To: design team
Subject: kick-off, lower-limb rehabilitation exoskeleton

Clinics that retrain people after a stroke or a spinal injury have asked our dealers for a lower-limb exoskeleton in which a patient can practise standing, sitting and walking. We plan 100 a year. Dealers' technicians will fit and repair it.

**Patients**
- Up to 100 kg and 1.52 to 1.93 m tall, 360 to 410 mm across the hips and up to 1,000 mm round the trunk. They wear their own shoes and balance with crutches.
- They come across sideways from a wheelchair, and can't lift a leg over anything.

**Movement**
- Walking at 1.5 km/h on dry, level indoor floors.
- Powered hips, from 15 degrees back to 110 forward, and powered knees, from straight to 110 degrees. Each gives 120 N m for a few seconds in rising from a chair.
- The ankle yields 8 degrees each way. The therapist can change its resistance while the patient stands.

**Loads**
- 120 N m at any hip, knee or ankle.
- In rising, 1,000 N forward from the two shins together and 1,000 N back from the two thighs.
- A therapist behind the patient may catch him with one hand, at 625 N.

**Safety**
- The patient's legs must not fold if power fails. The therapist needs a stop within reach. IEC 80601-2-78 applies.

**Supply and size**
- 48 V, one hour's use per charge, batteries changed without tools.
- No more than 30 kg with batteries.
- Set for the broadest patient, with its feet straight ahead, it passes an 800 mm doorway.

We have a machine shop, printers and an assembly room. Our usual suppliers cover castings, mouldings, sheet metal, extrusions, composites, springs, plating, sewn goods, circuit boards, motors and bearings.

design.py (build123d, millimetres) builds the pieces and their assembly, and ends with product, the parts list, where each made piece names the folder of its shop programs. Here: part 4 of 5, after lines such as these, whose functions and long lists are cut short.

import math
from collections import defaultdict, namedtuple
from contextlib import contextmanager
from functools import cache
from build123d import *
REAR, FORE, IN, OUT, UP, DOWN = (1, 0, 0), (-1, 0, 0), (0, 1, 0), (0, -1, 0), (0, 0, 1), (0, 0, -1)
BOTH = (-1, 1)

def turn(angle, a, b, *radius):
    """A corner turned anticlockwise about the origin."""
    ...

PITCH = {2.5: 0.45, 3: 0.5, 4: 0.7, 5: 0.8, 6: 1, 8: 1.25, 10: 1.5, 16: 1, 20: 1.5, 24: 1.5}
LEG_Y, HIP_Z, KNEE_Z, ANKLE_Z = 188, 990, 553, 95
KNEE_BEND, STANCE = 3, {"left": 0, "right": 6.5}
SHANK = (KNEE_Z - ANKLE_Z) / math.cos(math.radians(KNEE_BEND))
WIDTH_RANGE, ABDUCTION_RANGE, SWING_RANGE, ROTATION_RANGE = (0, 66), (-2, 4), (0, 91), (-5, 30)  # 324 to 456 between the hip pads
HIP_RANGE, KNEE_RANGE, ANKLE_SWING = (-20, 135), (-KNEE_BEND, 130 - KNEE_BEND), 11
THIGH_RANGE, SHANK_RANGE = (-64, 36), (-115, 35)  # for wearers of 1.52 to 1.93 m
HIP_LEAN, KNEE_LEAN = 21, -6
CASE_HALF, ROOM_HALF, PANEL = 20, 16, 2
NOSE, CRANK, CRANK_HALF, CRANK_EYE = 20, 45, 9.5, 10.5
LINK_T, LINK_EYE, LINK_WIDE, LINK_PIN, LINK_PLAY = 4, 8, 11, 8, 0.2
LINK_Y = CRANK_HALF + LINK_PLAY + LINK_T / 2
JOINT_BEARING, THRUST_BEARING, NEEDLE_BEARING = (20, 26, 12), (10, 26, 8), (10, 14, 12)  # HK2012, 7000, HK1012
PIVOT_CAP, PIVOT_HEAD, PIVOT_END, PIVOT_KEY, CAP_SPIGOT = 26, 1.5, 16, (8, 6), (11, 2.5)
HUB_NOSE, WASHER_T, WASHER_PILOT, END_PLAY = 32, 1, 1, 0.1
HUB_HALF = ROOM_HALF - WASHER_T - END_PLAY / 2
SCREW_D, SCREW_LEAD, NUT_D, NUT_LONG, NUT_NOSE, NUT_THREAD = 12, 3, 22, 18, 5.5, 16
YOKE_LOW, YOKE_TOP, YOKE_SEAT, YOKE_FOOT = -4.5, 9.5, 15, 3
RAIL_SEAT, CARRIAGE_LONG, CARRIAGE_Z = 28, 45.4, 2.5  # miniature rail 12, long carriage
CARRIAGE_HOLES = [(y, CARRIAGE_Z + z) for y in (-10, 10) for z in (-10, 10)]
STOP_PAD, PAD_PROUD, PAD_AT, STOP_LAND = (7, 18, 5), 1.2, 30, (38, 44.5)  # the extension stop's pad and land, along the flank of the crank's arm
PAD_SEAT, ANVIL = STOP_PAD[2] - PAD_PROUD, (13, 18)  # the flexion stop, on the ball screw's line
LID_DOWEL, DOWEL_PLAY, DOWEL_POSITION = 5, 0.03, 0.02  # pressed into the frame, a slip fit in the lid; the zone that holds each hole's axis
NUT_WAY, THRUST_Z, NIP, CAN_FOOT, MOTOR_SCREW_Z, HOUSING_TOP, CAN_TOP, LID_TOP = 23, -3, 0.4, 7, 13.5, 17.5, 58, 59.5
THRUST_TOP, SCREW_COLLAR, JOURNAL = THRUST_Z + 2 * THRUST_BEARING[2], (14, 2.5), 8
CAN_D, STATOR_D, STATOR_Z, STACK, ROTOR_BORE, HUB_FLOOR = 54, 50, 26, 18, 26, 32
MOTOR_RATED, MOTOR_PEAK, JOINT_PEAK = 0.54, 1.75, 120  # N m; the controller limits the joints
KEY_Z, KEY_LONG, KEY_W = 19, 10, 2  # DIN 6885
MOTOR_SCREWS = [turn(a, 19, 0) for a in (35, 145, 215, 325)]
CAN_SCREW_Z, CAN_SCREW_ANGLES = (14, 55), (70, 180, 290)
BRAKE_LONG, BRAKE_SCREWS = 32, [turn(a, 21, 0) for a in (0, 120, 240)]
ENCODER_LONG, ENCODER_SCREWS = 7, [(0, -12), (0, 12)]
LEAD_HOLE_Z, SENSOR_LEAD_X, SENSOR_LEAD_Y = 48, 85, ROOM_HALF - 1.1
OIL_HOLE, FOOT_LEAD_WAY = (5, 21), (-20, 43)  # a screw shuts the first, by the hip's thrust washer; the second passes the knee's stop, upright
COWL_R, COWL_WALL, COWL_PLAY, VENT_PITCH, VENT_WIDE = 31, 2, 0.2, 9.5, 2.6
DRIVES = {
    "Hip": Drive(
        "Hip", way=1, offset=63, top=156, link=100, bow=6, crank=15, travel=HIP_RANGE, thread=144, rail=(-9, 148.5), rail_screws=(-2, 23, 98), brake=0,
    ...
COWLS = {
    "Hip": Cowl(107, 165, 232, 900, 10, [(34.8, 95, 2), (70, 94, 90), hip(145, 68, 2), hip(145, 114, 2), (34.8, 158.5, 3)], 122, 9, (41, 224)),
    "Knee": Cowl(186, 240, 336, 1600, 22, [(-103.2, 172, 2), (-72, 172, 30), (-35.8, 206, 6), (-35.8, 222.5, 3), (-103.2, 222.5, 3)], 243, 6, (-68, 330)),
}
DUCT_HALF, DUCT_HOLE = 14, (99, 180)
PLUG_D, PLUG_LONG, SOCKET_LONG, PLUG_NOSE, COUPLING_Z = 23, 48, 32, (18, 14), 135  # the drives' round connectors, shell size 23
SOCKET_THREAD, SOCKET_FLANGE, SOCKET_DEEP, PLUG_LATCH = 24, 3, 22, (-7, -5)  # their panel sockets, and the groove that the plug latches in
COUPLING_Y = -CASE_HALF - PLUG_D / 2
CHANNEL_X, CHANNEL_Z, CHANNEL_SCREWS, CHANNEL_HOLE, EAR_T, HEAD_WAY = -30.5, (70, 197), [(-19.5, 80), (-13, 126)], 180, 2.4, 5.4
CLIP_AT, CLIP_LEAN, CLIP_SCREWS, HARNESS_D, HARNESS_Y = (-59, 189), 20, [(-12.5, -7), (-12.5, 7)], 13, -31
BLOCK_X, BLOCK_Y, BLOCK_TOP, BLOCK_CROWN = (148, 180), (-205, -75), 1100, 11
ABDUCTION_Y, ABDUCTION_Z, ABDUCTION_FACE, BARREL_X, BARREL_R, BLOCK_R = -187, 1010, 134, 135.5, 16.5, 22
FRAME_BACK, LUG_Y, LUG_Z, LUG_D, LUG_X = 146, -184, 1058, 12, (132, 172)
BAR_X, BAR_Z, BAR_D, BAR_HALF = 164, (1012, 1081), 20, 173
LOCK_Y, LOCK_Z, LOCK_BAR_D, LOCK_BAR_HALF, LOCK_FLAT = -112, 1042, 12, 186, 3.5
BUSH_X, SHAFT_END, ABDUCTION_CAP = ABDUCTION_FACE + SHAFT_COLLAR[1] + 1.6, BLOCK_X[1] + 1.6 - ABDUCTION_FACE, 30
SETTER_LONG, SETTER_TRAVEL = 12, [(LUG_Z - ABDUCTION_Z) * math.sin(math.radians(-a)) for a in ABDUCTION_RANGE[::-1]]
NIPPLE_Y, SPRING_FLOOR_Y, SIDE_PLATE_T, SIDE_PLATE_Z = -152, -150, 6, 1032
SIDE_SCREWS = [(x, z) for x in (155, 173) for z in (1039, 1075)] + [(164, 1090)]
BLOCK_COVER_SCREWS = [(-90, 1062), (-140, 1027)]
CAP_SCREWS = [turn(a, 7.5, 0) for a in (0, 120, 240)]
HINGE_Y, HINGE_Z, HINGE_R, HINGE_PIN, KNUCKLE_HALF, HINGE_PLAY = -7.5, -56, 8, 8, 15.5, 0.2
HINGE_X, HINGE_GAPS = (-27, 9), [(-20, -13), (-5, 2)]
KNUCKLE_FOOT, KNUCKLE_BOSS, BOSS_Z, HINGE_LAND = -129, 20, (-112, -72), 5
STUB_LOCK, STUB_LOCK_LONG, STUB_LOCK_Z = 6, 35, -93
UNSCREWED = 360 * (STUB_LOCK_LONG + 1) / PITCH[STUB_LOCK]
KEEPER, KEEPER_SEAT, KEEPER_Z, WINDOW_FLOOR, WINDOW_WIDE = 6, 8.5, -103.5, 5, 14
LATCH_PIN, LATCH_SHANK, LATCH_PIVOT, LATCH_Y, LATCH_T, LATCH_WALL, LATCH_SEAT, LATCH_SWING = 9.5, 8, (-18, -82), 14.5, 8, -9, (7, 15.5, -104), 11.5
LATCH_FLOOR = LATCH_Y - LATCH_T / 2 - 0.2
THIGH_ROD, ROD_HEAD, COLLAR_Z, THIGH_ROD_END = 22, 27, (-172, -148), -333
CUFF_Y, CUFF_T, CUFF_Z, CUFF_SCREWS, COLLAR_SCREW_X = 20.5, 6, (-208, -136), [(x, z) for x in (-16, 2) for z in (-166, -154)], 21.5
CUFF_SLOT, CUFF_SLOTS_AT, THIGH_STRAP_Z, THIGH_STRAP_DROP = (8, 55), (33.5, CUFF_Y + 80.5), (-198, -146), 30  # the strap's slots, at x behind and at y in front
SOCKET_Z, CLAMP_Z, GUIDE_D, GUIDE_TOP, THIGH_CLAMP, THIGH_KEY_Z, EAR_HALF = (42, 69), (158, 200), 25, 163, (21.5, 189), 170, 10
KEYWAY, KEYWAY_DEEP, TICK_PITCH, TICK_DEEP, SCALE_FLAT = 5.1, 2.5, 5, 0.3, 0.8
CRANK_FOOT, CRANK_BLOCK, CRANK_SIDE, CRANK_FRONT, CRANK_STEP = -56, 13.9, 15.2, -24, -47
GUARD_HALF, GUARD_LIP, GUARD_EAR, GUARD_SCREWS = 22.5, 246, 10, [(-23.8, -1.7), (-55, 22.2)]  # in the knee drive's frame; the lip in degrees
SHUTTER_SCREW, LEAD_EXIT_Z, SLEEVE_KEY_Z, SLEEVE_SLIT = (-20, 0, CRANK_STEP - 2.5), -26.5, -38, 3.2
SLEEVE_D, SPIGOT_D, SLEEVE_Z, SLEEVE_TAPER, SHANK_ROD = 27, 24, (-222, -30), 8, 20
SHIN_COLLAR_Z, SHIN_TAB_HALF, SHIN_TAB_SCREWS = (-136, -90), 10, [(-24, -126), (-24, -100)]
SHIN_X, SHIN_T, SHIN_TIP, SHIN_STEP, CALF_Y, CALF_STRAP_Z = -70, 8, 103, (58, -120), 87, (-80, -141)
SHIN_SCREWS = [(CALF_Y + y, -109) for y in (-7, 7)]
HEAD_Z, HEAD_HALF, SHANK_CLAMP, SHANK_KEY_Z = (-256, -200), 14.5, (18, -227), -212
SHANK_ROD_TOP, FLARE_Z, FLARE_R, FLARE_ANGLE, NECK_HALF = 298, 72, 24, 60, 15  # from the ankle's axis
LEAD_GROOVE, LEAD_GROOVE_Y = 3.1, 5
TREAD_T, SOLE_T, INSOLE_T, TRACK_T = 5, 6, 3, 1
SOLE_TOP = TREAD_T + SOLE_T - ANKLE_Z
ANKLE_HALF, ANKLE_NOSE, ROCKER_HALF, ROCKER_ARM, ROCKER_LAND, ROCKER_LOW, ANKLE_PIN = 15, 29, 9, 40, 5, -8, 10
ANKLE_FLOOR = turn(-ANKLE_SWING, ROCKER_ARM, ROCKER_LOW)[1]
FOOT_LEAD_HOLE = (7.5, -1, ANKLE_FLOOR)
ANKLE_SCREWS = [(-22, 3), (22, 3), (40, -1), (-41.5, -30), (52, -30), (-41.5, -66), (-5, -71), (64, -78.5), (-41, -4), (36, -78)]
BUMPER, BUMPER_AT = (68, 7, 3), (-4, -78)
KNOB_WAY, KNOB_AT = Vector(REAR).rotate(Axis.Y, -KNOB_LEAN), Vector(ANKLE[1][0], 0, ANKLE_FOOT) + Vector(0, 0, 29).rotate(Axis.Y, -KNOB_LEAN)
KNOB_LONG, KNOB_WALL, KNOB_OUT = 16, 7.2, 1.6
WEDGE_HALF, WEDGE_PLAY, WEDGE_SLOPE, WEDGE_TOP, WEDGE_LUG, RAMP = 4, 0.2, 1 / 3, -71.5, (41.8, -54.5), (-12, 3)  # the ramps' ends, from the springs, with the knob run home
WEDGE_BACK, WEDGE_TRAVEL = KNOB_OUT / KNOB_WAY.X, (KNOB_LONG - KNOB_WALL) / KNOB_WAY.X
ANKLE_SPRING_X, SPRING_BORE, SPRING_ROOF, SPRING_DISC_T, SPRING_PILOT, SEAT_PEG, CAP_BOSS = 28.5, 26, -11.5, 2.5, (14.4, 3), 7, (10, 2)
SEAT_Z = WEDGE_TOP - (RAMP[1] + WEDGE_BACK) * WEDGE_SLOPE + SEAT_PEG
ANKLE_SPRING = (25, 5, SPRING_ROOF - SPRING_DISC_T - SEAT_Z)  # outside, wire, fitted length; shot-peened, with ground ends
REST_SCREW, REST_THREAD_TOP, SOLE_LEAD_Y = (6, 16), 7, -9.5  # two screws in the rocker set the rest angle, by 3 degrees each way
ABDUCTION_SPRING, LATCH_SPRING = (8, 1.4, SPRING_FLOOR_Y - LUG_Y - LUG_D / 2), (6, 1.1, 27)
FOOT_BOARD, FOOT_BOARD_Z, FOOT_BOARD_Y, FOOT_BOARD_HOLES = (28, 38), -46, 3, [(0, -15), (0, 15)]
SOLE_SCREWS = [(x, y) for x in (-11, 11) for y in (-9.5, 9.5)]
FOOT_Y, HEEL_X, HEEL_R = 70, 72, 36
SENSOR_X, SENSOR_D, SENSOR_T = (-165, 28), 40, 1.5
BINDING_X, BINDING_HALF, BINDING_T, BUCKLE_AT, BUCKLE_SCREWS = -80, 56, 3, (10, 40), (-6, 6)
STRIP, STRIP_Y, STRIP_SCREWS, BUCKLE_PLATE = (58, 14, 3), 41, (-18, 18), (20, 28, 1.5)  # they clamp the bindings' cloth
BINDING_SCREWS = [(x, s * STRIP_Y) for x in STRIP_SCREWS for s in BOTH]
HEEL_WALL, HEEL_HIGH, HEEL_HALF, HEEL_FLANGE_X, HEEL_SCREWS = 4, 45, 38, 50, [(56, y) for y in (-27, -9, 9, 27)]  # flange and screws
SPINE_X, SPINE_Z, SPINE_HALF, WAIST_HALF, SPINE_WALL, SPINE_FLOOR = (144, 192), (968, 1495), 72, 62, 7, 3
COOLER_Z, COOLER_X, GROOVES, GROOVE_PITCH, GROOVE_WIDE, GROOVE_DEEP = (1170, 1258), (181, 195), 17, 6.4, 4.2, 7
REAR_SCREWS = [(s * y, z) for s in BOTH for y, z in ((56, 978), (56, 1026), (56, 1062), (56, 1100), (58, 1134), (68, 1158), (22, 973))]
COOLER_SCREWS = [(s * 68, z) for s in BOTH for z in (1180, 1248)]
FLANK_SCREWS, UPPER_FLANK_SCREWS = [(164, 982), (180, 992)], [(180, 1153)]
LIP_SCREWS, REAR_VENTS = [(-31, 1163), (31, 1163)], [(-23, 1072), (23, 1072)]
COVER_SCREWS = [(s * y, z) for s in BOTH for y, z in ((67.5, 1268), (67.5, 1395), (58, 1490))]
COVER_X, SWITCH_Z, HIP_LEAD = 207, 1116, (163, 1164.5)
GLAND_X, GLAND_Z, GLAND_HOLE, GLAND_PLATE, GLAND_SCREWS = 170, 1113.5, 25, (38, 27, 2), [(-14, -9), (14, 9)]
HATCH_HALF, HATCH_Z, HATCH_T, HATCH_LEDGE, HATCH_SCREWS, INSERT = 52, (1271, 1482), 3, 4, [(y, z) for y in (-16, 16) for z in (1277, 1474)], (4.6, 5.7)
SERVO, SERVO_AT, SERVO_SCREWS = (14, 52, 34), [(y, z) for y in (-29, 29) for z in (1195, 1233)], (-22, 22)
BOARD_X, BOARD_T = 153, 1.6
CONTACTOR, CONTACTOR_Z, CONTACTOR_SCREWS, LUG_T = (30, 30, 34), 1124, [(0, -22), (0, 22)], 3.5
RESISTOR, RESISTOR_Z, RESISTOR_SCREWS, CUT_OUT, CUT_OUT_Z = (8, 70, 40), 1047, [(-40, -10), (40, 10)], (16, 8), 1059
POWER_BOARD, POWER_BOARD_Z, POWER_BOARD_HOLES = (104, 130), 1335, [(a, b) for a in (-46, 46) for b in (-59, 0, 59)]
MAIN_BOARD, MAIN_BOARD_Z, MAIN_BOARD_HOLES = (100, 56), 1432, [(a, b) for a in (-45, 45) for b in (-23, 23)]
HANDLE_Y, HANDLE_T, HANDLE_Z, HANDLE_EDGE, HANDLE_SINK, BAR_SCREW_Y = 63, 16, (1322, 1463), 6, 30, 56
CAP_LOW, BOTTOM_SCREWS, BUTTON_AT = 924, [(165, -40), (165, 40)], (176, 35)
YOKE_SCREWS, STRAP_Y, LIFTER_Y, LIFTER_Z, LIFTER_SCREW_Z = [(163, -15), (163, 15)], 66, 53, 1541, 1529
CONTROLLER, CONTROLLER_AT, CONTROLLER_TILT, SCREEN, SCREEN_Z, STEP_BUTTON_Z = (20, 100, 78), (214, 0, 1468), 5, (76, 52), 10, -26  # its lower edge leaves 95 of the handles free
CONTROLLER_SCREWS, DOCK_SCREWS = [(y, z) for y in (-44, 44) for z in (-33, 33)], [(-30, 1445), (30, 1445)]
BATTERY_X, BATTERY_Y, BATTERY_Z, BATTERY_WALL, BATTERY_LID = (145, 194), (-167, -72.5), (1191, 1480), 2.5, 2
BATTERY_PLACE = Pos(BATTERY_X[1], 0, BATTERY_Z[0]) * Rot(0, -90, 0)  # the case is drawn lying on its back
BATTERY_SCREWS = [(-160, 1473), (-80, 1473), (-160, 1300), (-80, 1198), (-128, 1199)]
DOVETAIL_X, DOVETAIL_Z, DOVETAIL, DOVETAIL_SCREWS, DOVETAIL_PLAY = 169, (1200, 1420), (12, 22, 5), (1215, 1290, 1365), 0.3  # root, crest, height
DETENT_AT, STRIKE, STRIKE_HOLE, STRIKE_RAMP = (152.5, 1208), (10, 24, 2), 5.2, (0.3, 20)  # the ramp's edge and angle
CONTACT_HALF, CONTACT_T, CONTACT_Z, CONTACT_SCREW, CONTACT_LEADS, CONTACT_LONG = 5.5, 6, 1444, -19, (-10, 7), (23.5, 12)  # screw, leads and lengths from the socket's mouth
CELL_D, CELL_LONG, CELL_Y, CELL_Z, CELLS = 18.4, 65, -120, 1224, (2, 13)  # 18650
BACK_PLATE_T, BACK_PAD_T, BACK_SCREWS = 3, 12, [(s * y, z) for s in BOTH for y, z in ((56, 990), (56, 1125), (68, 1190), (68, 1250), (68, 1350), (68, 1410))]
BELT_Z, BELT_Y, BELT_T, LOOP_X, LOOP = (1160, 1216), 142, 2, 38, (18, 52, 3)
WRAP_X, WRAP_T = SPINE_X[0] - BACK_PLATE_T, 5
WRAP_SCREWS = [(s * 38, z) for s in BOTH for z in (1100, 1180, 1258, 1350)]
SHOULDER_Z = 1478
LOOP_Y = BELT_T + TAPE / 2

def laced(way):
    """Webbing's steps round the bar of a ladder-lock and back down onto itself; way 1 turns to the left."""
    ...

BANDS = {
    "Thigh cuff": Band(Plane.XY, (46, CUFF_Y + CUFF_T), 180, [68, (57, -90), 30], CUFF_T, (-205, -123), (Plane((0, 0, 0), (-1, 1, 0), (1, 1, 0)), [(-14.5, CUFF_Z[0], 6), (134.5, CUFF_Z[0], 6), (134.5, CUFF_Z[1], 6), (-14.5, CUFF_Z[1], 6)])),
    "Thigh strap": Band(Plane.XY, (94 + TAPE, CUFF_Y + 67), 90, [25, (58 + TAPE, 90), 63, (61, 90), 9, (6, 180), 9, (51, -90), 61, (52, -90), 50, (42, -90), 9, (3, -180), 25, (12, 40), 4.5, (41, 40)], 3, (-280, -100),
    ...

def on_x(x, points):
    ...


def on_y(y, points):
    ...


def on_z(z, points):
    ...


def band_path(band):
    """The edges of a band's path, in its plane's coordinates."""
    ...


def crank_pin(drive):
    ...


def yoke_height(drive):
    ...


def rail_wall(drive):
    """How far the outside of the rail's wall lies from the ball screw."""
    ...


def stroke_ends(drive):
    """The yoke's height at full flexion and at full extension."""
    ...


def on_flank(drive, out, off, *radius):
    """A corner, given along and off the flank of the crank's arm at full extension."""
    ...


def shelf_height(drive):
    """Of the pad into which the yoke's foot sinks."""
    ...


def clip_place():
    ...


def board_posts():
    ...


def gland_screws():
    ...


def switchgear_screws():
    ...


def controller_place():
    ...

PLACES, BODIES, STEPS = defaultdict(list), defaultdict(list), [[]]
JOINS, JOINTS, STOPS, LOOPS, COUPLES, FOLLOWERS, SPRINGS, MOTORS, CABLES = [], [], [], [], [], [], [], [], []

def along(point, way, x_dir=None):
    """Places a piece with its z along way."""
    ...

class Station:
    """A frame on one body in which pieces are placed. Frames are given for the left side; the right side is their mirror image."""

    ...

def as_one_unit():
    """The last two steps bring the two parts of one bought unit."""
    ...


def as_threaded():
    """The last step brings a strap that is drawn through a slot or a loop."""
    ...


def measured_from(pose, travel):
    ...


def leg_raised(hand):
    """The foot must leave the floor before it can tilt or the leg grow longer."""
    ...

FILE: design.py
def build_drive(drive, case, output, crank_piece, speed):
    """Motor, ball screw, yoke, links and crank between the station case and the station output, which share their origin."""
    drive = drive._replace(crank=drive.crank - STANCE[case.hand], travel=measured_from(STANCE[case.hand], drive.travel))
    kind, tag = drive.name, "{} " + drive.name.lower()
    pin, x, height = crank_pin(drive), drive.way * drive.offset, yoke_height(drive)
    line = Pos(x, 0, 0) * Rot(0, 0, 90 - 90 * drive.way)
    yoke = case.on(tag + " yoke", line * Pos(0, 0, height))
    links = case.on(tag + " links", Pos(pin[0], 0, pin[1]) * Rot(0, math.degrees(math.atan2(x - pin[0], height - pin[1])), 0))
    motor = case.on(None, line * Pos(0, 0, drive.top))
    rotor = motor.on(tag + " rotor")

    def put_link(s):
        with links.group(tag + (" inner link" if s > 0 else " outer link"), (0, s, 0), 20):
            bar = links.put(kind + " link", Pos(0, s * LINK_Y, 0), press=wrist)
            links.put("Link bush", along((0, s * LINK_Y - LINK_T / 2, drive.link), IN), come=IN, press=bar)

    frame = case.put(kind + " frame {}")
    pad_seat, pad_face = map(Vector, on_y(0, [on_flank(drive, PAD_AT, off) for off in (PAD_SEAT, 0)]))
    for place in (along(pad_seat, pad_face - pad_seat, (pad_face - pad_seat).cross(Vector(IN))), line * Pos(YOKE_SEAT, 0, shelf_height(drive))):
        case.put("Stop pad", place, come=IN, glue=frame)
    with case.group(tag + " linkage", IN, 60):
        crank = output.put(crank_piece)
        for s in BOTH:
            seat = along((0, s * (HUB_HALF - WASHER_PILOT), 0), (0, -s, 0))
            output.put("Joint bearing cup", seat, come=(0, s, 0), press=crank)
            case.put("Joint bearing cage", seat)
            as_one_unit()
            output.put("Pivot washer", along((0, s * HUB_HALF, 0), (0, s, 0)), come=(0, s, 0), glue=crank)
        output.put("Angle ring", along((0, CRANK_HALF, 0), IN), come=IN, glue=crank)
        eye = along((pin[0], -NEEDLE_BEARING[2] / 2, pin[1]), IN)
        case.on(output.body).put("Needle cup", eye, come=IN, press=crank)
        case.on(links.body).put("Needle cage", eye)
        as_one_unit()
        wrist = links.put("Crank pin", along((0, 0, 0), IN), come=IN)
        put_link(-1)
        with case.group(tag + " slide", IN, 40):
            case.put(kind + " rail", line * Pos(RAIL_SEAT, 0, 0))
            yoke.put(kind + " carriage", Pos(RAIL_SEAT, 0, 0))
            as_one_unit()
            striker = yoke.put("Yoke", come=FORE)
            yoke.screws("Cap", 3, 6, on_x(YOKE_SEAT - YOKE_FOOT, CARRIAGE_HOLES), FORE)
        put_link(1)
    case.screws("Countersunk", 4, 16 if rail_wall(drive) > 35 else 10, [(x + drive.way * rail_wall(drive), 0, z) for z in drive.rail_screws], (drive.way, 0, 0))
    screw = rotor.put(kind + " ball screw", travel=drive.thread + 10)
    ball_nut = yoke.put(kind + " ball nut", Pos(0, 0, YOKE_TOP))
    as_one_unit()
    for z in (THRUST_Z, THRUST_Z + THRUST_BEARING[2]):
        motor.put("Thrust bearing outer", Pos(0, 0, z), travel=110)
        rotor.put("Thrust bearing inner", Pos(0, 0, z))
        as_one_unit()
    motor.put("Bearing housing", travel=110)
    motor.screws("Cap", 4, 20, on_z(MOTOR_SCREW_Z, MOTOR_SCREWS), UP)
    rotor.put("Rotor key", Pos(JOURNAL / 2 - 1.2, 0, KEY_Z), come=REAR)
    with rotor.group(tag + " rotor set", UP, 100):
        hub = rotor.put("Rotor hub")
        magnets = rotor.put("Rotor", Pos(0, 0, STATOR_Z - 2), glue=hub)
    rotor.put("Locknut", Pos(0, 0, HUB_FLOOR), travel=80)
    with motor.group(tag + " stator set", UP, 110):
        can = motor.put("Motor can")
        stator = motor.put("Stator", Pos(0, 0, STATOR_Z), glue=can)
        case.put("Motor grommet", along((x + CAN_D / 2, 0, drive.top + LEAD_HOLE_Z), FORE), come=REAR, press=can)
    motor.put("Motor lid")
    for angle in CAN_SCREW_ANGLES:
        motor.screws("Button", 2.5, 6, [(*turn(angle, CAN_D / 2, 0), z) for z in CAN_SCREW_Z], (*turn(angle, 1, 0), 0))
    if drive.brake:
        motor.put("Brake body", Pos(0, 0, LID_TOP))
        rotor.put("Brake disc", Pos(0, 0, LID_TOP))  # slides on the journal's flat
        as_one_unit()
        motor.screws("Cap", 3, 35, on_z(LID_TOP + BRAKE_LONG - 3, BRAKE_SCREWS), UP)
    motor.put("Encoder body", Pos(0, 0, LID_TOP + drive.brake))
    rotor.put("Encoder wheel", Pos(0, 0, LID_TOP + drive.brake + 0.5), press=screw)
    as_one_unit()
    motor.screws("Button", 2.5, 12, on_z(LID_TOP + drive.brake + ENCODER_LONG, ENCODER_SCREWS), UP)
    case.dowels(LID_DOWEL, 10, on_y(ROOM_HALF - 6.5, drive.dowels), IN, press=frame)
    with case.group(tag + " lid", IN, 30):
        lid = case.put(kind + " lid {}")
        case.put("Angle reader", along((0, ROOM_HALF, 0), OUT), come=OUT, glue=lid)
        case.put(kind + " inner panel", Pos(0, CASE_HALF - PANEL / 2, 0), come=IN, glue=lid)
    case.screws("Countersunk", 3, 10, on_y(CASE_HALF, drive.lid_screws), IN)
    case.put("Pivot shaft", along((0, -CASE_HALF, 0), OUT), come=OUT)
    case.put("Pivot cap", along((0, CASE_HALF, 0), IN), come=IN)
    case.screws("Countersunk", 5, 12, [(0, CASE_HALF + PIVOT_HEAD, 0)], IN)
    panel = case.put(kind + " panel", Pos(0, PANEL / 2 - CASE_HALF, 0), come=OUT)
    case.screws("Button", 2.5, 5, on_y(-CASE_HALF, drive.panel_screws), OUT)
    case.put(kind + " plug", along(on_y(-CASE_HALF, [drive.plug])[0], OUT, REAR), come=OUT, glue=panel)
    outer, inner = HANDS if case.hand == "left" else HANDS[::-1]
    half = case.put(f"{kind} cowl {outer}", come=OUT)
    case.dowels(3, 10, on_y(-5, [COWLS[kind].dowel]), IN, glue=half)
    case.put(f"{kind} cowl {inner}", come=IN)
    for s, length in zip(BOTH, (8, 12)):
        case.screws("Button", 2.5, length, on_y(s * (CASE_HALF + COWL_PLAY + COWL_WALL), drive.cowl_screws), (0, s, 0))

    joint = case.joint(tag, "hinge", output, (0, 0, 0), (0, drive.way, 0), drive.travel, [(crank, frame), (striker, frame)])
    case.on(output.body).joint(tag + " crank pin", "hinge", links, (pin[0], 0, pin[1]), IN)
    slide = case.joint(tag + " stroke", "slide", yoke, (x, 0, height), UP, [end - height for end in stroke_ends(drive)])
    spin = case.joint(tag + " motor", "hinge", rotor, (x, 0, drive.top), UP if case.hand == "left" else DOWN)
    LOOPS.append({"between": [links.body, yoke.body], "at": case.point((x, 0, height)), "axis": list(IN)})
    COUPLES.append({"follows": spin, "drive": slide, "ratio": -360 / SCREW_LEAD, "between": [screw, ball_nut], "unit": True})
    gearing = 0.85 * 2 * math.pi * CRANK / SCREW_LEAD
    MOTORS.append({"joint": joint, "by": [stator, magnets], "rated": round(MOTOR_RATED * gearing), "peak": min(JOINT_PEAK, round(MOTOR_PEAK * gearing)), "speed": speed, "brake": bool(drive.brake)})
    return frame, crank, lid


def build_foot(rod, foot):
    """From the tread up to the shank rod."""
    rocker, knob, slide = foot.on(rod.body), foot.on("{} ankle knob"), foot.on("{} ankle wedge")
    housing, stacks = foot.put("Ankle housing {}"), []
    for end, x in (("{} front", -ANKLE_SPRING_X), ("{} rear", ANKLE_SPRING_X)):
        upper, lower = foot.on(end + " spring cap"), foot.on(end + " spring seat")
        cap = upper.put("Spring cap", along((x, 0, SPRING_ROOF - SPRING_DISC_T), DOWN), come=DOWN, travel=90)
        lower.spring("Ankle spring", upper, (x, 0, SEAT_Z), UP, ANKLE_SPRING[2], DOWN, 80)
        stacks.append((x, upper, cap, lower, lower.put("Spring seat", Pos(x, 0, SEAT_Z), come=DOWN)))
    wedge = slide.put("Ankle wedge", Pos(WEDGE_BACK, 0, 0), come=DOWN)
    foot.put("Wedge track", Pos(0, 0, SOLE_TOP + TRACK_T / 2) * Rot(-90, 0, 0), come=DOWN)
    plate = foot.put("Sole plate {}", come=DOWN)
    foot.screws("Countersunk", 5, 16, on_z(SOLE_TOP - SOLE_T, SOLE_SCREWS), DOWN)
    foot.put("Ankle grommet", along(FOOT_LEAD_HOLE, DOWN), press=housing)
    with foot.group("{} rocker", UP, 60):
        column = rod.put("Shank rod {}")
        rocker.put("Ankle bush", along((0, -7.5, 0), IN), come=OUT, press=column)
        rests = [rocker.put("Rest screw", Pos(s * ANKLE_SPRING_X, 0, SPRING_ROOF + CAP_BOSS[1])) for s in BOTH]
    foot.dowels(ANKLE_PIN, 2 * ANKLE_HALF, [(0, ANKLE_HALF, 0)], OUT, press=housing)
    posts = [(x, FOOT_BOARD_Z + z) for x, z in FOOT_BOARD_HOLES]
    foot.put("Board spacer", *[along(p, IN) for p in on_y(FOOT_BOARD_Y, posts)], come=OUT)
    foot.put("Foot board", along((0, FOOT_BOARD_Y, FOOT_BOARD_Z), OUT, REAR) * Rot(0, 0, foot.half_turn), come=OUT)
    foot.screws("Button", 2.5, 8, on_y(FOOT_BOARD_Y - BOARD_T, posts), OUT)
    cover = foot.put("Ankle cover", Pos(0, -ANKLE_HALF - 1, 0), come=OUT)
    foot.put("Ankle bumper", along(on_y(-ANKLE_HALF - 2, [BUMPER_AT])[0], OUT, REAR), come=OUT, glue=cover)
    foot.screws("Button", 2.5, 6, on_y(-ANKLE_HALF - 2, ANKLE_SCREWS), OUT)
    thumb = knob.put("Ankle knob", along(KNOB_AT + KNOB_WAY * KNOB_OUT, KNOB_WAY), come=KNOB_WAY)
    foot.put("Load sensor", *[Pos(x, FOOT_Y, SOLE_TOP - SENSOR_T) for x in SENSOR_X], glue=plate)
    foot.put("Toe pad", Pos(0, 0, SOLE_TOP + INSOLE_T / 2) * Rot(-90, 0, 0), glue=plate)
    foot.put("Heel pad", Pos(0, FOOT_Y, SOLE_TOP), glue=plate)
    foot.put("Heel cup", Pos(0, FOOT_Y, SOLE_TOP))
    foot.screws("Countersunk", 4, 8, [(x, FOOT_Y + y, SOLE_TOP + INSOLE_T) for x, y in HEEL_SCREWS], UP)
    instep, handed = foot.on(None, Pos(BINDING_X, FOOT_Y, SOLE_TOP)), Rot(0, 0, foot.half_turn)
    binding = instep.put("Shoe binding", handed)
    instep.put("Binding tab", handed, come=OUT)
    instep.put("Binding strip", *[Pos(0, s * STRIP_Y, BINDING_T) for s in BOTH], come=FORE, travel=70)
    instep.screws("Countersunk", 4, 12, on_z(BINDING_T + STRIP[2], BINDING_SCREWS), UP)
    x, z = BUCKLE_AT
    instep.put("Ratchet buckle", along((x, -BINDING_HALF, z), OUT, REAR) * handed, come=OUT)
    instep.put("Ladder strap", Pos(x, 0, 0) * handed, sew=binding)
    as_one_unit()
    instep.put("Buckle plate", along((x, BINDING_T - BINDING_HALF, z), IN, REAR), come=IN, travel=20)
    instep.screws("Button", 4, 8, [(x, BINDING_T + BUCKLE_PLATE[2] - BINDING_HALF, z + dz) for dz in BUCKLE_SCREWS], IN)
    foot.put("Tread", Pos(0, 0, TREAD_T / 2 - ANKLE_Z) * Rot(-90, 0, 0), come=DOWN, glue=plate)
    rocker.joint("{} ankle", "hinge", foot, (0, 0, 0), IN, (-ANKLE_SWING, ANKLE_SWING), [(column, housing)] * 2, after=leg_raised(foot.hand), holds_by=[rests[-1], cap])
    turns = [360 * end / PITCH[5] for end in measured_from(KNOB_OUT, (0, KNOB_LONG - KNOB_WALL))]
    run, stroke = measured_from(WEDGE_BACK, (0, WEDGE_TRAVEL)), ANKLE_SPRING_X * math.sin(math.radians(ANKLE_SWING))
    foot.joint("{} ankle setting", "screw", knob, KNOB_AT, KNOB_WAY, turns, [(thumb, housing), None], pitch=PITCH[5])
    FOLLOWERS.append({"joint": foot.joint(slide.body, "slide", slide, (0, 0, WEDGE_TOP), REAR, run, [None, (wedge, housing)]), "between": [wedge, thumb], "toward": 1})
    for rest, (x, upper, cap, lower, seat) in zip(rests, stacks):
        FOLLOWERS.append({"joint": foot.joint(lower.body, "slide", lower, (x, 0, SEAT_Z), DOWN, [end * WEDGE_SLOPE for end in run]), "between": [seat, wedge], "toward": 1})
        FOLLOWERS.append({"joint": foot.joint(upper.body, "slide", upper, (x, 0, SPRING_ROOF), DOWN, (0, stroke), [(cap, housing), None]), "between": [cap, rest], "toward": -1})
    return column

def build_battery(back_unit):
    back_unit.put("Battery rail", Pos(DOVETAIL_X, -SPINE_HALF, 0) * Rot(0, 0, -90), come=OUT)
    back_unit.screws("Countersunk", 4, 12, [(DOVETAIL_X, -SPINE_HALF - DOVETAIL[2], z) for z in DOVETAIL_SCREWS], OUT)
    contact = Pos(DOVETAIL_X, -SPINE_HALF - CONTACT_T / 2, CONTACT_Z) * Rot(0, 0, back_unit.half_turn)
    back_unit.put("Battery socket", contact, come=OUT)
    back_unit.screws("Countersunk", 3, 12, [(DOVETAIL_X, -SPINE_HALF - CONTACT_T, CONTACT_Z + CONTACT_SCREW)], OUT)
    detent = back_unit.put("Battery detent", along(on_y(BATTERY_Y[1], [DETENT_AT])[0], OUT), come=OUT)
    with back_unit.group("{} battery", UP, 310):
        case = back_unit.put("Battery case {}", BATTERY_PLACE)
        back_unit.put("Detent strike", along(on_y(BATTERY_Y[1] - STRIKE[2], [DETENT_AT])[0], IN, FORE) * Rot(0, 0, back_unit.half_turn), come=IN, glue=case, snap=detent)
        back_unit.put("Battery plug", contact, come=IN, glue=case)
        with back_unit.group("{} cells", FORE, 60):
            lid = back_unit.put("Battery lid {}")
            back_unit.put("Cell block", Pos(BATTERY_X[0] + BATTERY_LID, CELL_Y, CELL_Z), come=REAR, glue=lid)
            back_unit.put("Protection board", Pos(BATTERY_X[0] + BATTERY_LID, CELL_Y, 1463), come=REAR, glue=lid)
        back_unit.put("Lid screw", *[along(p, FORE) for p in on_x(BATTERY_X[0], BATTERY_SCREWS)], come=FORE)


def build_leg(hand):
    back_unit = Station("back unit", hand=hand)
    block, setting = back_unit.on("{} hip block"), back_unit.on("{} abduction screw")
    at_hip, ahead_by = Pos(0, -LEG_Y, HIP_Z), Rot(0, STANCE[hand], 0)
    at_knee = at_hip * ahead_by * Pos(0, 0, KNEE_Z - HIP_Z)
    longer = (at_knee.position.Z - KNEE_Z) / math.cos(math.radians(KNEE_BEND))
    hip_case, crank = back_unit.on("{} hip drive", at_hip * Rot(0, HIP_LEAN, 0)), back_unit.on("{} hip crank", at_hip * ahead_by)
    knuckle, latch, thigh, bolt = crank.on("{} knuckle"), crank.on("{} latch"), crank.on("{} thigh"), crank.on("{} rotation screw")
    knee_case, shank = back_unit.on("{} knee drive", at_knee * Rot(0, KNEE_LEAN, 0)), back_unit.on("{} shank", at_knee * Rot(0, -KNEE_BEND - STANCE[hand], 0))
    upright = back_unit.on(knee_case.body, at_knee)
    rod = shank.on("{} shank rod", Pos(0, 0, -SHANK - longer))
    foot = rod.on("{} foot", Rot(0, KNEE_BEND, 0))

    # hip block and hip drive
    with block.group("{} block", OUT, 120):
        core = block.put("Hip block {}")
        block.put("Abduction bush", along((BUSH_X, ABDUCTION_Y, ABDUCTION_Z), FORE, UP), come=FORE, press=core)
        block.put("Abduction bush", along((BLOCK_X[1], ABDUCTION_Y, ABDUCTION_Z), REAR, UP), come=REAR, press=core)
        block.put("Grease nipple", along((BLOCK_X[1], NIPPLE_Y, BAR_Z[1]), REAR), come=REAR)
        block.put("Block cover {}", come=REAR)
        block.screws("Tapping", 2.9, 9.5, on_x(BLOCK_X[1] - 3, BLOCK_COVER_SCREWS), FORE)
    lock = block.screws("Cap", 8, 16, [(BAR_X + LOCK_FLAT + 16, LOCK_Y, LOCK_Z)], REAR)
    block.spring("Abduction spring", hip_case, (BAR_X, SPRING_FLOOR_Y, LUG_Z), OUT, ABDUCTION_SPRING[2], OUT)
    hanger = back_unit.on(hip_case.body)
    with back_unit.group("{} hip unit", FORE, 70):
        hip_frame, hip_crank, hip_lid = build_drive(DRIVES["Hip"], hip_case, crank, "Hip crank {}", 150)
        hip_case.screws("Button", 2.5, 5, on_y(-CASE_HALF, [OIL_HOLE]), OUT)
        hanger.put("Abduction shaft", along((ABDUCTION_FACE, ABDUCTION_Y, ABDUCTION_Z), REAR, UP), come=REAR)
        lug = hanger.dowels(LUG_D, LUG_X[1] - LUG_X[0], [(LUG_X[0], LUG_Y, LUG_Z)], REAR, press=hip_frame)
        hanger.put("Hip pad", at_hip * Pos(0, CASE_HALF + 3, 0), come=IN, glue=hip_lid)
    cap = hanger.on(None, along((ABDUCTION_FACE + SHAFT_END, ABDUCTION_Y, ABDUCTION_Z), REAR, UP))
    cap.put("Abduction cap")
    cap.screws("Countersunk", 3, 10, on_z(4, CAP_SCREWS), UP)
    stop = setting.screws("Set", 10, SETTER_LONG, [(BAR_X, LUG_Y - LUG_D / 2 - SETTER_LONG, LUG_Z)], OUT)
    keeper = block.put("Side plate", along((BAR_X, BLOCK_Y[0] + SIDE_PLATE_T, LUG_Z), OUT, UP), come=OUT)
    block.screws("Cap", 4, 10, on_y(BLOCK_Y[0] + 4, SIDE_SCREWS), OUT)
    back_unit.joint("{} hip width", "slide", block, (BAR_X, LOCK_Y, LOCK_Z), OUT, WIDTH_RANGE, [(lock, "Lock bar-1")] * 2, holds_by=[lock, "Lock bar-1"])
    block.joint("{} abduction setting", "screw", setting, (BAR_X, BLOCK_Y[0], LUG_Z), OUT, [360 * end / PITCH[10] for end in SETTER_TRAVEL], [None, (stop, keeper)], pitch=PITCH[10], after=leg_raised(hand))
    abduction = block.joint("{} abduction", "hinge", hip_case, (BAR_X, ABDUCTION_Y, ABDUCTION_Z), FORE, ABDUCTION_RANGE)
    FOLLOWERS.append({"joint": abduction, "between": [lug, stop], "toward": -1})

    # knuckle and thigh rod
    with knuckle.group("{} knuckle set", DOWN, 40):
        fork = knuckle.put("Knuckle {}")
        knuckle.spring("Latch spring", latch, LATCH_SEAT, FORE, LATCH_SPRING[2], FORE)
    crank.dowels(HINGE_PIN, HINGE_X[1] - HINGE_X[0], [(HINGE_X[1], HINGE_Y, HINGE_Z)], FORE, press=hip_crank)
    lever = latch.put("Latch", Pos(0, LATCH_Y, 0), come=FORE)
    knuckle.put("Latch pin", along(on_y(2 * LATCH_Y - LATCH_FLOOR, [LATCH_PIVOT])[0], IN), come=IN, press=fork)
    with thigh.group("{} thigh rod set", DOWN, 50):
        column = thigh.put("Thigh rod")
        thigh.put("Cuff collar {}", come=DOWN, travel=200, clamp=column)
        thigh.screws("Cap", 6, 16, [(COLLAR_SCREW_X, -7, sum(COLLAR_Z) / 2)], OUT)
        cuff = thigh.put("Thigh cuff {}", come=IN)
        thigh.screws("Countersunk", 4, 12, on_y(CUFF_Y + CUFF_T, CUFF_SCREWS), IN)
    retainer = thigh.screws("Cap", KEEPER, 8, [(KEEPER_SEAT, 0, KEEPER_Z)], REAR)
    cross = bolt.screws("Countersunk", STUB_LOCK, STUB_LOCK_LONG, [(0, KNUCKLE_BOSS, STUB_LOCK_Z)], IN)
    release = knuckle.joint("{} latch", "hinge", latch, on_y(LATCH_Y, [LATCH_PIVOT])[0], OUT, (0, LATCH_SWING))
    crank.joint("{} swing-out", "hinge", knuckle, (sum(HINGE_X) / 2, HINGE_Y, HINGE_Z), FORE, SWING_RANGE, [(fork, hip_crank), None], after={release: LATCH_SWING}, holds_by=[lever, hip_crank])
    # The cross screw locks the foot straight ahead; it is taken out for a wearer who can steer the leg himself.
    unlock = knuckle.joint("{} rotation lock", "screw", bolt, (0, KNUCKLE_BOSS, STUB_LOCK_Z), IN, (0, UNSCREWED), pitch=PITCH[STUB_LOCK], comes_out=True)
    knuckle.joint("{} thigh rotation", "hinge", thigh, (0, 0, KNUCKLE_FOOT), UP, ROTATION_RANGE, [(retainer, fork)] * 2, after={unlock: UNSCREWED}, holds_by=[cross, column])

    # knee drive and shank
    with upright.group("{} knee unit", DOWN, 130):
        knee_frame, knee_crank, _ = build_drive(DRIVES["Knee"], knee_case, shank, "Knee crank {}", 200)
        upright.put("Thigh guide", come=DOWN, travel=150, glue=knee_frame)
        STEPS[-1].insert(1, STEPS[-1].pop())  # it passes through the fork while that is empty
        upright.put("Lead grommet", along((CHANNEL_X, -CASE_HALF, CHANNEL_HOLE), IN), come=OUT, press=knee_frame)
        coupling = along((CHANNEL_X, COUPLING_Y, COUPLING_Z), DOWN)
        upright.put("Harness socket", coupling, come=OUT)
        upright.put("Harness plug", coupling)
        as_one_unit()
        upright.put("Harness cover {}", come=OUT)
        upright.screws("Button", 2.5, 6, on_y(-CASE_HALF - EAR_T, CHANNEL_SCREWS), OUT)
        clip = upright.on(None, clip_place())
        clip.put("Harness clip", Rot(clip.half_turn, 0, 0), come=FORE)
        clip.screws("Button", 2.5, 6, on_x(-HARNESS_Y - CASE_HALF - EAR_T, CLIP_SCREWS), FORE)
        tube = shank.put("Shank sleeve", come=DOWN, press=knee_crank)
        shank.screws("Set", 5, 12, [(-SHANK_ROD / 2 - 12.3, 0, SLEEVE_KEY_Z)], FORE)
        shank.put("Shank grommet", along((CRANK_SIDE, 0, LEAD_EXIT_Z), FORE), come=REAR, press=knee_crank)
        shank.put("Knee shutter")
        STEPS[-1][-1] = {"put": STEPS[-1][-1]["put"], "path": [shank.way(move) for move in ((-20, 0, -8), (-20, 0, -100))]}  # up into the fork, then back over the crank's eye
        shank.screws("Button", 3, 8, [SHUTTER_SCREW], DOWN)
        knee_case.put("Knee guard", come=(-0.28, 0, -0.96), travel=80)
        for s in BOTH:
            knee_case.screws("Button", 2.5, 6, on_y(s * GUARD_HALF, GUARD_SCREWS), (0, s, 0))
    key = upright.screws("Set", 5, 8, [(THIGH_ROD / 2 - KEYWAY_DEEP + 8.2, 0, THIGH_KEY_Z)], REAR)
    upright.screws("Cap", 6, 20, on_y(-EAR_HALF, [THIGH_CLAMP]), OUT)
    thigh.joint("{} thigh length", "slide", knee_case, (0, 0, -250), DOWN, THIGH_RANGE, [(key, column)] * 2, holds_by=[knee_frame, column], after=leg_raised(hand))
    shank.put("Shin bracket {}", come=DOWN, travel=150, clamp=tube)
    shank.screws("Button", 5, 20, on_y(-SHIN_TAB_HALF, SHIN_TAB_SCREWS), OUT)
    shell = shank.put("Shin shell", Pos(0, CALF_Y, 0), come=REAR)
    shank.screws("Countersunk", 4, 20, on_x(SHIN_X + 3, SHIN_SCREWS), REAR)
    shank.put("Shin nut", *[along(p, FORE) for p in on_x(SHIN_X - SHIN_T, SHIN_SCREWS)], come=FORE)
    head = shank.put("Shank clamp {}", come=DOWN, glue=tube)
    with shank.group("{} foot set", DOWN, 110):
        lower = build_foot(rod, foot)
    key = shank.screws("Set", 5, 8, [(KEYWAY_DEEP - SHANK_ROD / 2 - 8.2, 0, SHANK_KEY_Z)], FORE)
    shank.screws("Cap", 6, 20, on_y(6 - HEAD_HALF, [SHANK_CLAMP]), OUT)
    shank.joint("{} shank length", "slide", rod, (0, 0, HEAD_Z[0]), DOWN, measured_from(longer, SHANK_RANGE), [(key, lower)] * 2, holds_by=[head, lower], after=leg_raised(hand))

    # Soft goods: each calf strap is bonded on at one end, and its free end is drawn tight onto hook-and-loop tape.
    over = Rot(shank.half_turn, 0, 0)
    shank.put("Shin pad", Pos(0, CALF_Y, 0), come=REAR, glue=shell)
    for z in CALF_STRAP_Z:
        calf = shank.on(None, Pos(0, CALF_Y, z))
        tape = calf.put("Calf tape", over, come=IN, travel=10, glue=shell)
        calf.put("Calf strap", over, come=REAR, travel=140, glue=shell, sew=tape)
    band = thigh.put("Thigh strap {}")  # captive in the cuff's two slots: its eye is sewn shut round the rear bar
    as_threaded()
    thigh.put("Thigh tape", Pos(0, 0, sum(THIGH_STRAP_Z) / 2 - THIGH_STRAP_DROP) * over, come=DOWN, sew=band)

    # cables, from the back unit outward
    def cable(d, *runs):
        CABLES.append({"d": d, "finish": "black rubber", "through": [point for run in runs for point in run]})

    # The harness hangs in a bight ahead of the hip block, which pays out for the widest hips and the longest thigh
    cable(HARNESS_D,
          back_unit.at((GLAND_X, -44, GLAND_Z), (GLAND_X, -66, GLAND_Z), (160, -88, 1115), (145, -104, 1107), (137, -111, 1095), (133, -111, 1061), (137, -105, 1046), (141, -105, 1019), (132, -126, 993)),
          hanger.at((115, -147, 991), (95, -160, 1007), (77, -159, 1029), (53, -160, 1040), (24, -176, 1039), (5, -188, 1030), (-28, -188, 1003)), knuckle.at((-41, 0, -45)), thigh.at((-43, -6, -100)),
          upright.at((-47, -25, 262)), clip.at((0, 0, 22), (0, 0, 0), (0, 0, -22)),
          upright.at((-96, -32, 125), (-124, -31, 85), (-130, -30, 45), (-112, -30, 12), (-80, -30, 3), (-50, -30, 18), (CHANNEL_X - 2, -30, 48), (CHANNEL_X, COUPLING_Y, 72), (CHANNEL_X, COUPLING_Y, COUPLING_Z - PLUG_LONG)))
    cable(6, back_unit.at((163, -18, 1183), (161, -26, 1170), *on_y(-42, [HIP_LEAD]), *on_y(SOCKET_DEEP - SPINE_HALF, [HIP_LEAD])))
    # The hip lead lies in a bight beside the cowl: 180 long, of which the widest setting takes 130.
    cable(6, back_unit.at(*on_y(-SPINE_HALF - SOCKET_FLANGE - PLUG_LONG, [HIP_LEAD]), (157, -137, 1165)), block.at((140, -143, 1165), (116, -143, 1161), (104, -143, 1143), (114, -144, 1125), (137, -146, 1121)),
          hip_case.at(*[(DUCT_HOLE[0] + dx, y, DUCT_HOLE[1] + dz) for dx, y, dz in ((-3, 33, -2), (0, 13, 0), (0, 1, 14))], (88, 0, DRIVES["Hip"].top + LEAD_HOLE_Z)))
    cable(6, back_unit.at((164, -29, 1222), (156, -20, 1195), (160, -24, 1140), (GLAND_X, -44, GLAND_Z)))
    cable(4, back_unit.at((162, -29, 1410), (176, -42, 1398), (182, -46, 1330), (168, -46, 1266), (160, -34, 1246)))
    hip_top = DRIVES["Hip"].top
    cable(1.4, hip_case.at(*on_y(SENSOR_LEAD_Y, [(13, 13.9), (38, 31), (60, 70), (83, 125), (SENSOR_LEAD_X, 142), (SENSOR_LEAD_X, 150), (SENSOR_LEAD_X, hip_top)]), (86.8, 14.3, 160.5), (88, 12.4, 166), (89.7, 8.5, 173), (93, 0, 190), (93.5, 0, 201), (88, 0, hip_top + LEAD_HOLE_Z)))
    cable(3, hip_case.at((89, 0, hip_top + LEAD_HOLE_Z), (94, 0, 211), (89, 0, 219), (78, 0, 219)))
    cable(1.4, knee_case.at((-42, 0, 268), (-40.5, 4, 271), (-40.8, 6.5, 275), (-40.8, 6.5, 281), (-43.6, 5.6, 290)))
    cable(1.4, knee_case.at((-42, 0, 268), (-40.5, -4, 271), (-40.8, -6.5, 275), (-40.8, -6.5, 281), (-41.5, -6, 300), (-43, -5, 314), (-53.3, -3, 315)))
    cable(1.4, upright.at((0, SENSOR_LEAD_Y, 19), (0, 14, 27), (-2, 11, 34)))
    branch = (CHANNEL_X, COUPLING_Y, COUPLING_Z + SOCKET_LONG)
    cable(6, upright.at(branch, (CHANNEL_X, -27, 180), (CHANNEL_X, -27, 202), (-32, -14, 235)), knee_case.at((-22, 0, 265), (-36, 0, 268), (-44, 0, 268)))
    cable(3, upright.at(branch, (CHANNEL_X, -28, 174), (CHANNEL_X, -19, CHANNEL_HOLE), (CHANNEL_X, -7, 174), (-31, 0, 150), *on_y(ROOM_HALF - 1.8, [(-31, 80), (-31, 60), (-28, 49), FOOT_LEAD_WAY, (-11, 39)]), (-2, 11, 34), (14, 2, 22)),
          shank.at((24, 0, -2), (24, 0, -19), (15, 0, LEAD_EXIT_Z), (5, 0, LEAD_EXIT_Z - 0.2), (0, 0, -36)),
          rod.at(*on_y(LEAD_GROOVE_Y + LEAD_GROOVE / 2, [(0, SHANK_ROD_TOP + 8), (0, SHANK_ROD_TOP), (0, 150), (0, 45), (0, 30), (6, 17.5), (12, 6), (12, -6)])),
          foot.at((8.5, 2, ANKLE_FLOOR), (8, -2, -25), (6, -9, -32), (2, -5, -38)))
    cable(1.4, foot.at((0, -5, -54), *[(0, SOLE_LEAD_Y, z) for z in (-62, -70, -77, -80)], (0, SOLE_LEAD_Y + 1.3, SOLE_TOP + 0.6), *[(0, y, SOLE_TOP - 0.75) for y in (-5, -2, 2, 15, 60)], (0.5, FOOT_Y - 3, SOLE_TOP - 0.75), (4, FOOT_Y, SOLE_TOP - 0.75), (SENSOR_X[1] - SENSOR_D / 2, FOOT_Y, SOLE_TOP - 0.75)))
    cable(1.4, foot.at(*[(x, FOOT_Y, SOLE_TOP - 0.75) for x in (SENSOR_X[1] - SENSOR_D / 2, SENSOR_X[0] + SENSOR_D / 2)]))
    for s, z in zip(BOTH, (1445, CELL_Z)):
        pole = CELL_Y + s * (CELL_LONG / 2 + 1)
        cable(3, back_unit.at((156, pole, z), (156, pole + 2 * s, z + 7), (156, pole + 2 * s, 1458), (156, pole - 2 * s, 1463)))
    cable(5, back_unit.at(*on_x(DOVETAIL_X, [(-89, 1462), (-82.5, 1457.5), (-77, CONTACT_Z + CONTACT_LEADS[1])])))
    cable(5, back_unit.at(*[(DOVETAIL_X, y, CONTACT_Z + CONTACT_LEADS[0]) for y in (4 - SPINE_HALF, -60)], (174, -44, 1416), (164, -32, 1392)))


def build_back_unit():
    unit, (front, rear), (low, top) = Station("back unit"), SPINE_X, SPINE_Z
    spine = unit.put("Spine")
    unit.put("Main contactor", Pos(front + SPINE_FLOOR, 0, CONTACTOR_Z), come=REAR)
    unit.put("Brake resistor", Pos(front + SPINE_FLOOR, 0, RESISTOR_Z), come=REAR)
    unit.put("Resistor cut-out", along((front + SPINE_FLOOR + RESISTOR[0], 0, CUT_OUT_Z), REAR))
    as_one_unit()
    unit.screws("Button", 3, 6, on_x(front + SPINE_FLOOR + LUG_T, switchgear_screws()), REAR)
    unit.put("Width bar", *[along((BAR_X, 0, z), IN) for z in BAR_Z], come=OUT, travel=230)
    unit.put("Lock bar", along((BAR_X, 0, LOCK_Z), IN, REAR), come=OUT, travel=230)
    unit.screws("Set", 6, 16, [(BAR_X + d / 2 + 16, s * BAR_SCREW_Y, z) for s in BOTH for z, d in ((BAR_Z[0], BAR_D - 0.04), (BAR_Z[1], BAR_D - 0.04), (LOCK_Z, LOCK_BAR_D))], REAR)
    unit.put("Strap yoke")
    unit.screws("Button", 4, 8, on_z(top + 3, YOKE_SCREWS), UP)
    unit.put("Stop button", Pos(*BUTTON_AT, top))
    unit.put("Stop button nut", Pos(*BUTTON_AT, top - 8), come=DOWN, travel=25)
    unit.put("Standoff", *[along(p, REAR) for p in on_x(front + SPINE_FLOOR, board_posts())], come=REAR)
    unit.put("Power board", along((BOARD_X, 0, POWER_BOARD_Z), REAR, IN), come=REAR)
    unit.put("Main board", along((BOARD_X, 0, MAIN_BOARD_Z), REAR, IN), come=REAR)
    unit.screws("Button", 3, 6, on_x(BOARD_X + BOARD_T, board_posts()), REAR)
    for s in BOTH:
        face = s * (WAIST_HALF + GLAND_PLATE[2])
        gland = unit.put("Gland plate", Pos(GLAND_X, face - s * GLAND_PLATE[2] / 2, GLAND_Z), come=(0, s, 0))
        unit.put("Harness grommet", along((GLAND_X, face, GLAND_Z), (0, -s, 0)), come=(0, s, 0), press=gland)
        unit.screws("Button", 3, 8, on_y(face, gland_screws()), (0, s, 0))
        unit.screws("Button", 3, 6, on_y(s * WAIST_HALF, FLANK_SCREWS) + on_y(s * SPINE_HALF, UPPER_FLANK_SCREWS), (0, s, 0))
        outlet = along(on_y(s * (SPINE_HALF + SOCKET_FLANGE), [HIP_LEAD])[0], (0, s, 0), REAR)
        unit.put("Hip lead socket", outlet, come=(0, s, 0))
        unit.put("Hip lead plug", outlet)
        as_one_unit()
    unit.put("Lead grommet", along((BUTTON_AT[0], -BUTTON_AT[1], top), DOWN), press=spine)
    with unit.group("servo drives", REAR, 50):
        unit.put("Cooling panel")
        unit.put("Servo drive", *[Pos(p) for p in on_x(COOLER_X[0], SERVO_AT)], come=FORE)
        unit.screws("Button", 2.5, 6, [(COOLER_X[0] - 2, y + dy, z) for y, z in SERVO_AT for dy in SERVO_SCREWS], FORE)
    unit.screws("Button", 3, 8, on_x(COOLER_X[1], COOLER_SCREWS), REAR)
    panel = unit.put("Rear panel", come=REAR)
    unit.screws("Button", 3, 8, on_x(rear + PANEL, REAR_SCREWS + LIP_SCREWS), REAR)
    unit.put("Power switch", Pos(rear + PANEL, 0, SWITCH_Z), come=REAR, snap=panel)
    with unit.group("cover", REAR, 60):
        cover = unit.put("Electronics cover")
        unit.put("Hatch insert", *[along(p, FORE) for p in on_x(COVER_X - HATCH_T, HATCH_SCREWS)], come=REAR, press=cover)
    unit.screws("Button", 3, 10, on_x(rear + 4, COVER_SCREWS), REAR)
    unit.put("Handle", *[Pos(0, s * HANDLE_Y, 0) for s in BOTH], come=REAR)
    unit.screws("Cap", 6, 30, [(front + HANDLE_SINK, s * HANDLE_Y, z) for s in BOTH for z in HANDLE_Z], FORE)
    with unit.group("hatch", REAR, 80):
        unit.put("Service hatch")
        dock = unit.put("Controller dock", come=REAR)
        unit.screws("Tapping", 2.9, 9.5, on_x(COVER_X + 3, DOCK_SCREWS), REAR)
    unit.screws("Button", 3, 8, on_x(COVER_X, HATCH_SCREWS), REAR)
    unit.put("Bottom cap", come=DOWN)
    unit.screws("Cap", 4, 12, on_z(low - 4, BOTTOM_SCREWS), DOWN)
    plate = unit.put("Back plate", come=FORE)
    unit.screws("Countersunk", 3, 10, on_x(front - BACK_PLATE_T, BACK_SCREWS), FORE)

    controller, deep = unit.on(None, controller_place()), CONTROLLER[0]
    with controller.group("controller", UP, 100):
        case = controller.put("Controller case", rests=dock)
        controller.put("Screen", Pos(deep - 2.5, 0, SCREEN_Z), come=FORE, glue=case)
        controller.put("Step button", along((deep, 0, STEP_BUTTON_Z), REAR), come=REAR)
        controller.put("Step button nut", along((deep - 2.5, 0, STEP_BUTTON_Z), FORE), come=FORE)
        controller.put("Controller back", come=FORE)
        controller.put("Lid screw", *[along(p, FORE) for p in on_x(0, CONTROLLER_SCREWS)], come=FORE)
    x, y = BUTTON_AT
    for d, through in (
        (4.5, unit.at((162, -30, 1456), (x, -y, 1478), (x, -y, 1500), (184, -32, 1527), (205, -28, 1533)) + controller.at((9, -25, 50), (9, -25, 40), (11, -25, 35))),
        (3, unit.at((x, y, top - 24), (174, 28, 1440), (170, 12, 1405), (162, 8, 1392))),
        (3, controller.at((6, 0, STEP_BUTTON_Z), (5, 0, -17), (10.5, 0, -8))),
        (4, unit.at((162, -8, 1392), (170, -8, 1401), (162, -8, 1410))),
        (3, unit.at((rear - 8, 0, SWITCH_Z + 6), (183, 0, 1142), (173, 0, 1164), (172, 0, 1245), (177, 0, 1264), (186, 0, 1281), (187, 0, 1360), (177, 0, 1382), (162, 0, 1385))),
        (6, unit.at((170, 10, 1358), (183, 10, 1345), (183, 8, 1285), (166, 5, 1258), (164, 5, 1200), (164, 5, CONTACTOR_Z + CONTACTOR[2] / 2))),
        (3, unit.at((162, 10, 1374), (178, 18, 1362), (178, 16, 1285), (158, 13, 1260), (155, 11, 1200), (157, 11, CONTACTOR_Z + CONTACTOR[2] / 2))),
        (4, unit.at((164, -9, 1306), (180, -9, 1298), (180, -8, 1280), (158, -6, 1256), (153, -8, 1175), (151, -24, 1145), (150.5, -28, 1095), (151, -28, RESISTOR_Z + RESISTOR[2] / 2))),
        (3, unit.at((168, 8, CONTACTOR_Z - CONTACTOR[2] / 2), (175, 8, 1096), (179, 6, 1081), (174, 2, 1065), (front + SPINE_FLOOR + RESISTOR[0] + CUT_OUT[1], 0, CUT_OUT_Z))),
        *[(3, unit.at((162, 10, 1397), (176, s * 16, 1388), (176, s * 42, 1350), (170, s * 38, 1266), (162, s * 36, 1245))) for s in BOTH],
        *[(5, unit.at((162, s * 20, 1278), (168, s * 25, 1262), (162, s * 29, 1245))) for s in BOTH],
        *[(5, unit.at((162, s * 38, 1245), (155, s * 44, 1226), (162, s * 38, 1207))) for s in BOTH],
    ):
        CABLES.append({"d": d, "finish": "black rubber", "through": through})
    return plate


def build_vest(plate):
    """The wrap's flaps overlap on hook-and-loop tape. Each belt runs from a flap through its loop, and is drawn tight back onto itself."""
    unit = Station("back unit")

    def screwed_on(points):
        unit.put("Wrap washer", *[along(p, FORE) for p in on_x(WRAP_X - WRAP_T, points)], come=FORE, travel=10)
        unit.screws("Button", 4, 12, on_x(WRAP_X - WRAP_T - 1, points), FORE)

    unit.put("Seat pad", come=FORE, travel=20, glue=plate)
    with unit.group("wrap", FORE, 60):
        wrap = unit.put("Torso wrap")
        unit.put("Wrap tape", travel=180, sew=wrap)
    screwed_on(WRAP_SCREWS)
    unit.put("Back pad", come=FORE, glue=wrap)
    belts = {}
    for z in BELT_Z:
        for s, roll in ((1, 0), (-1, 180)):
            flank = unit.on(None, Pos(0, 0, z) * Rot(roll, 0, 0))
            flank.put("Loop tab", Pos(LOOP_X + (LOOP[0] - LOOP[2]) / 2, BELT_Y, 0), come=IN, travel=6, sew=wrap)
            flank.put("Strap loop", Pos(LOOP_X, BELT_Y + LOOP_Y, 0))
            as_one_unit()
            belts[s] = flank.put("Torso belt", sew=wrap)
            as_threaded()
            unit.put("Belt tape", flank.frame, travel=42, sew=belts[s])
    for s in BOTH:
        shoulder = unit.put("Shoulder strap", Pos(0, s * STRAP_Y, 0), come=FORE, travel=20)
        screwed_on([(s * STRAP_Y, SHOULDER_Z)])
        for name, y, ends in (("Chest strap", s * STRAP_Y, {"sew": belts[s]}), ("Lifter strap", s * LIFTER_Y, {})):
            band = BANDS[name]
            bight = next(band.plane * edge for edge, step in zip(band_path(band), band.steps) if step in (laced(1)[0], laced(-1)[0]))
            unit.put("Strap buckle", Pos(0, y, 0) * along(bight.arc_center, bight @ 1 - bight @ 0, bight % 0), come=(bight @ 1 - bight @ 0).normalized(), sew=shoulder)
            unit.put(name, Pos(0, y, 0), **ends)
            as_threaded()
        unit.put("Wrap washer", along((SPINE_X[0] + 5, s * LIFTER_Y, LIFTER_SCREW_Z), REAR), come=REAR, travel=10)
        unit.screws("Button", 4, 6, [(SPINE_X[0] + 6, s * LIFTER_Y, LIFTER_SCREW_Z)], REAR)


def build():
    plate = build_back_unit()
    for hand in ("left", "right"):
        build_leg(hand)
        build_battery(Station("back unit", hand=hand))
    build_vest(plate)


def copies(piece, solid):
    return [place * solid for place in PLACES[piece]]


# ================================================================ the list of pieces
AL7075, AL6061, AL5052, STEEL, LAMINATE = "aluminium 7075-T6", "aluminium 6061-T6", "aluminium 5052-H32", "alloy steel 42CrMo4", "phenolic laminate"

ANODISED, GREY, BLACK, CARBON, CLOTH = "#1d1c1e anodised", "#3b3937 anodised", "#232425 plastic", "#303133 plastic", "#1b1b1e fabric"
HANDS = ("left", "right")
MADE = [
    (AL7075, ANODISED, ["Hip frame {}", "Knee frame {}", "Hip lid {}", "Knee lid {}", "Hip crank {}", "Knee crank {}", "Knuckle {}", "Thigh rod", "Cuff collar {}", "Thigh guide", "Shank sleeve", "Shin bracket {}", "Shank clamp {}", "Shank rod {}", "Ankle housing {}", "Sole plate {}", "Heel cup", "Pivot cap"]),
    (AL7075, GREY, ["Hip block {}", "Side plate", "Width bar"]),
    (AL7075, "aluminium", ["Bearing housing", "Rotor hub", "Abduction cap"]),
    (AL6061, "aluminium", ["Motor can", "Motor lid"]),
    (AL6061, ANODISED, ["Spine", "Cooling panel", "Handle", "Battery rail", "Thigh cuff {}", "Binding strip"]),
    (AL5052, ANODISED, ["Ankle cover", "Gland plate", "Strap yoke", "Shin shell"]),
    (STEEL, "blackened steel", ["Yoke", "Abduction shaft", "Latch pin", "Ankle wedge", "Spring cap"]),
    ("case-hardening steel 16MnCr5", "blackened steel", ["Pivot shaft"]),
    ("phosphor bronze", "bronze", ["Pivot washer", "Spring seat"]),
    ("bearing steel 100Cr6", "ground steel", ["Crank pin"]),
    ("wear steel 450 HB", "blackened steel", ["Hip link", "Knee link"]),
    ("stainless steel 420", "stainless steel", ["Latch"]),
    ("stainless steel 303", "stainless steel", ["Lock bar"]),
    ("stainless steel 304", "stainless steel", ["Detent strike", "Wedge track", "Buckle plate"]),
    ("spring steel", "zinc steel", ["Abduction spring", "Latch spring"]),
    ("spring steel", "grey steel", ["Ankle spring"]),
    (LAMINATE, CARBON, ["Hip panel", "Knee panel", "Hip inner panel", "Knee inner panel", "Rear panel"]),
    ("resin", BLACK, ["Hip cowl {}", "Hip plug", "Knee plug", "Knee guard", "Knee shutter", "Harness cover {}", "Harness clip"]),
    ("resin", "#403e3e plastic", ["Block cover {}"]),
    ("ABS V0", "#34363d plastic", ["Battery case {}"]),
    ("ABS V0", BLACK, ["Battery lid {}", "Knee cowl {}"]),
    ("PETG", BLACK, ["Electronics cover", "Service hatch", "Bottom cap", "Controller dock", "Controller case"]),
    ("ABS", BLACK, ["Controller back", "Back plate"]),
    ("rubber NBR", "black rubber", ["Stop pad", "Ankle bumper", "Tread", "Toe pad", "Heel pad"]),
    ("fabric", CLOTH, ["Thigh strap {}", "Shin pad", "Calf strap", "Shoe binding", "Binding tab", "Torso wrap", "Torso belt", "Seat pad", "Shoulder strap", "Chest strap", "Lifter strap", "Hip pad", "Back pad"]),
    ("FR4", "green plastic", ["Power board", "Main board", "Foot board"]),
]


def thread(male, d, pitch, start, end):
    return {"male": male, "d": d, "pitch": pitch, "from": list(start), "to": list(end)}


def upright_thread(male, d, pitch, z0, z1, at=(0, 0)):
    return thread(male, d, pitch, (*at, z0), (*at, z1))


def unit(name, material, finish, grams, *threads):
    return {"bought": name, "material": material, "finish": finish, "grams": grams, **({"threads": list(threads)} if threads else {})}
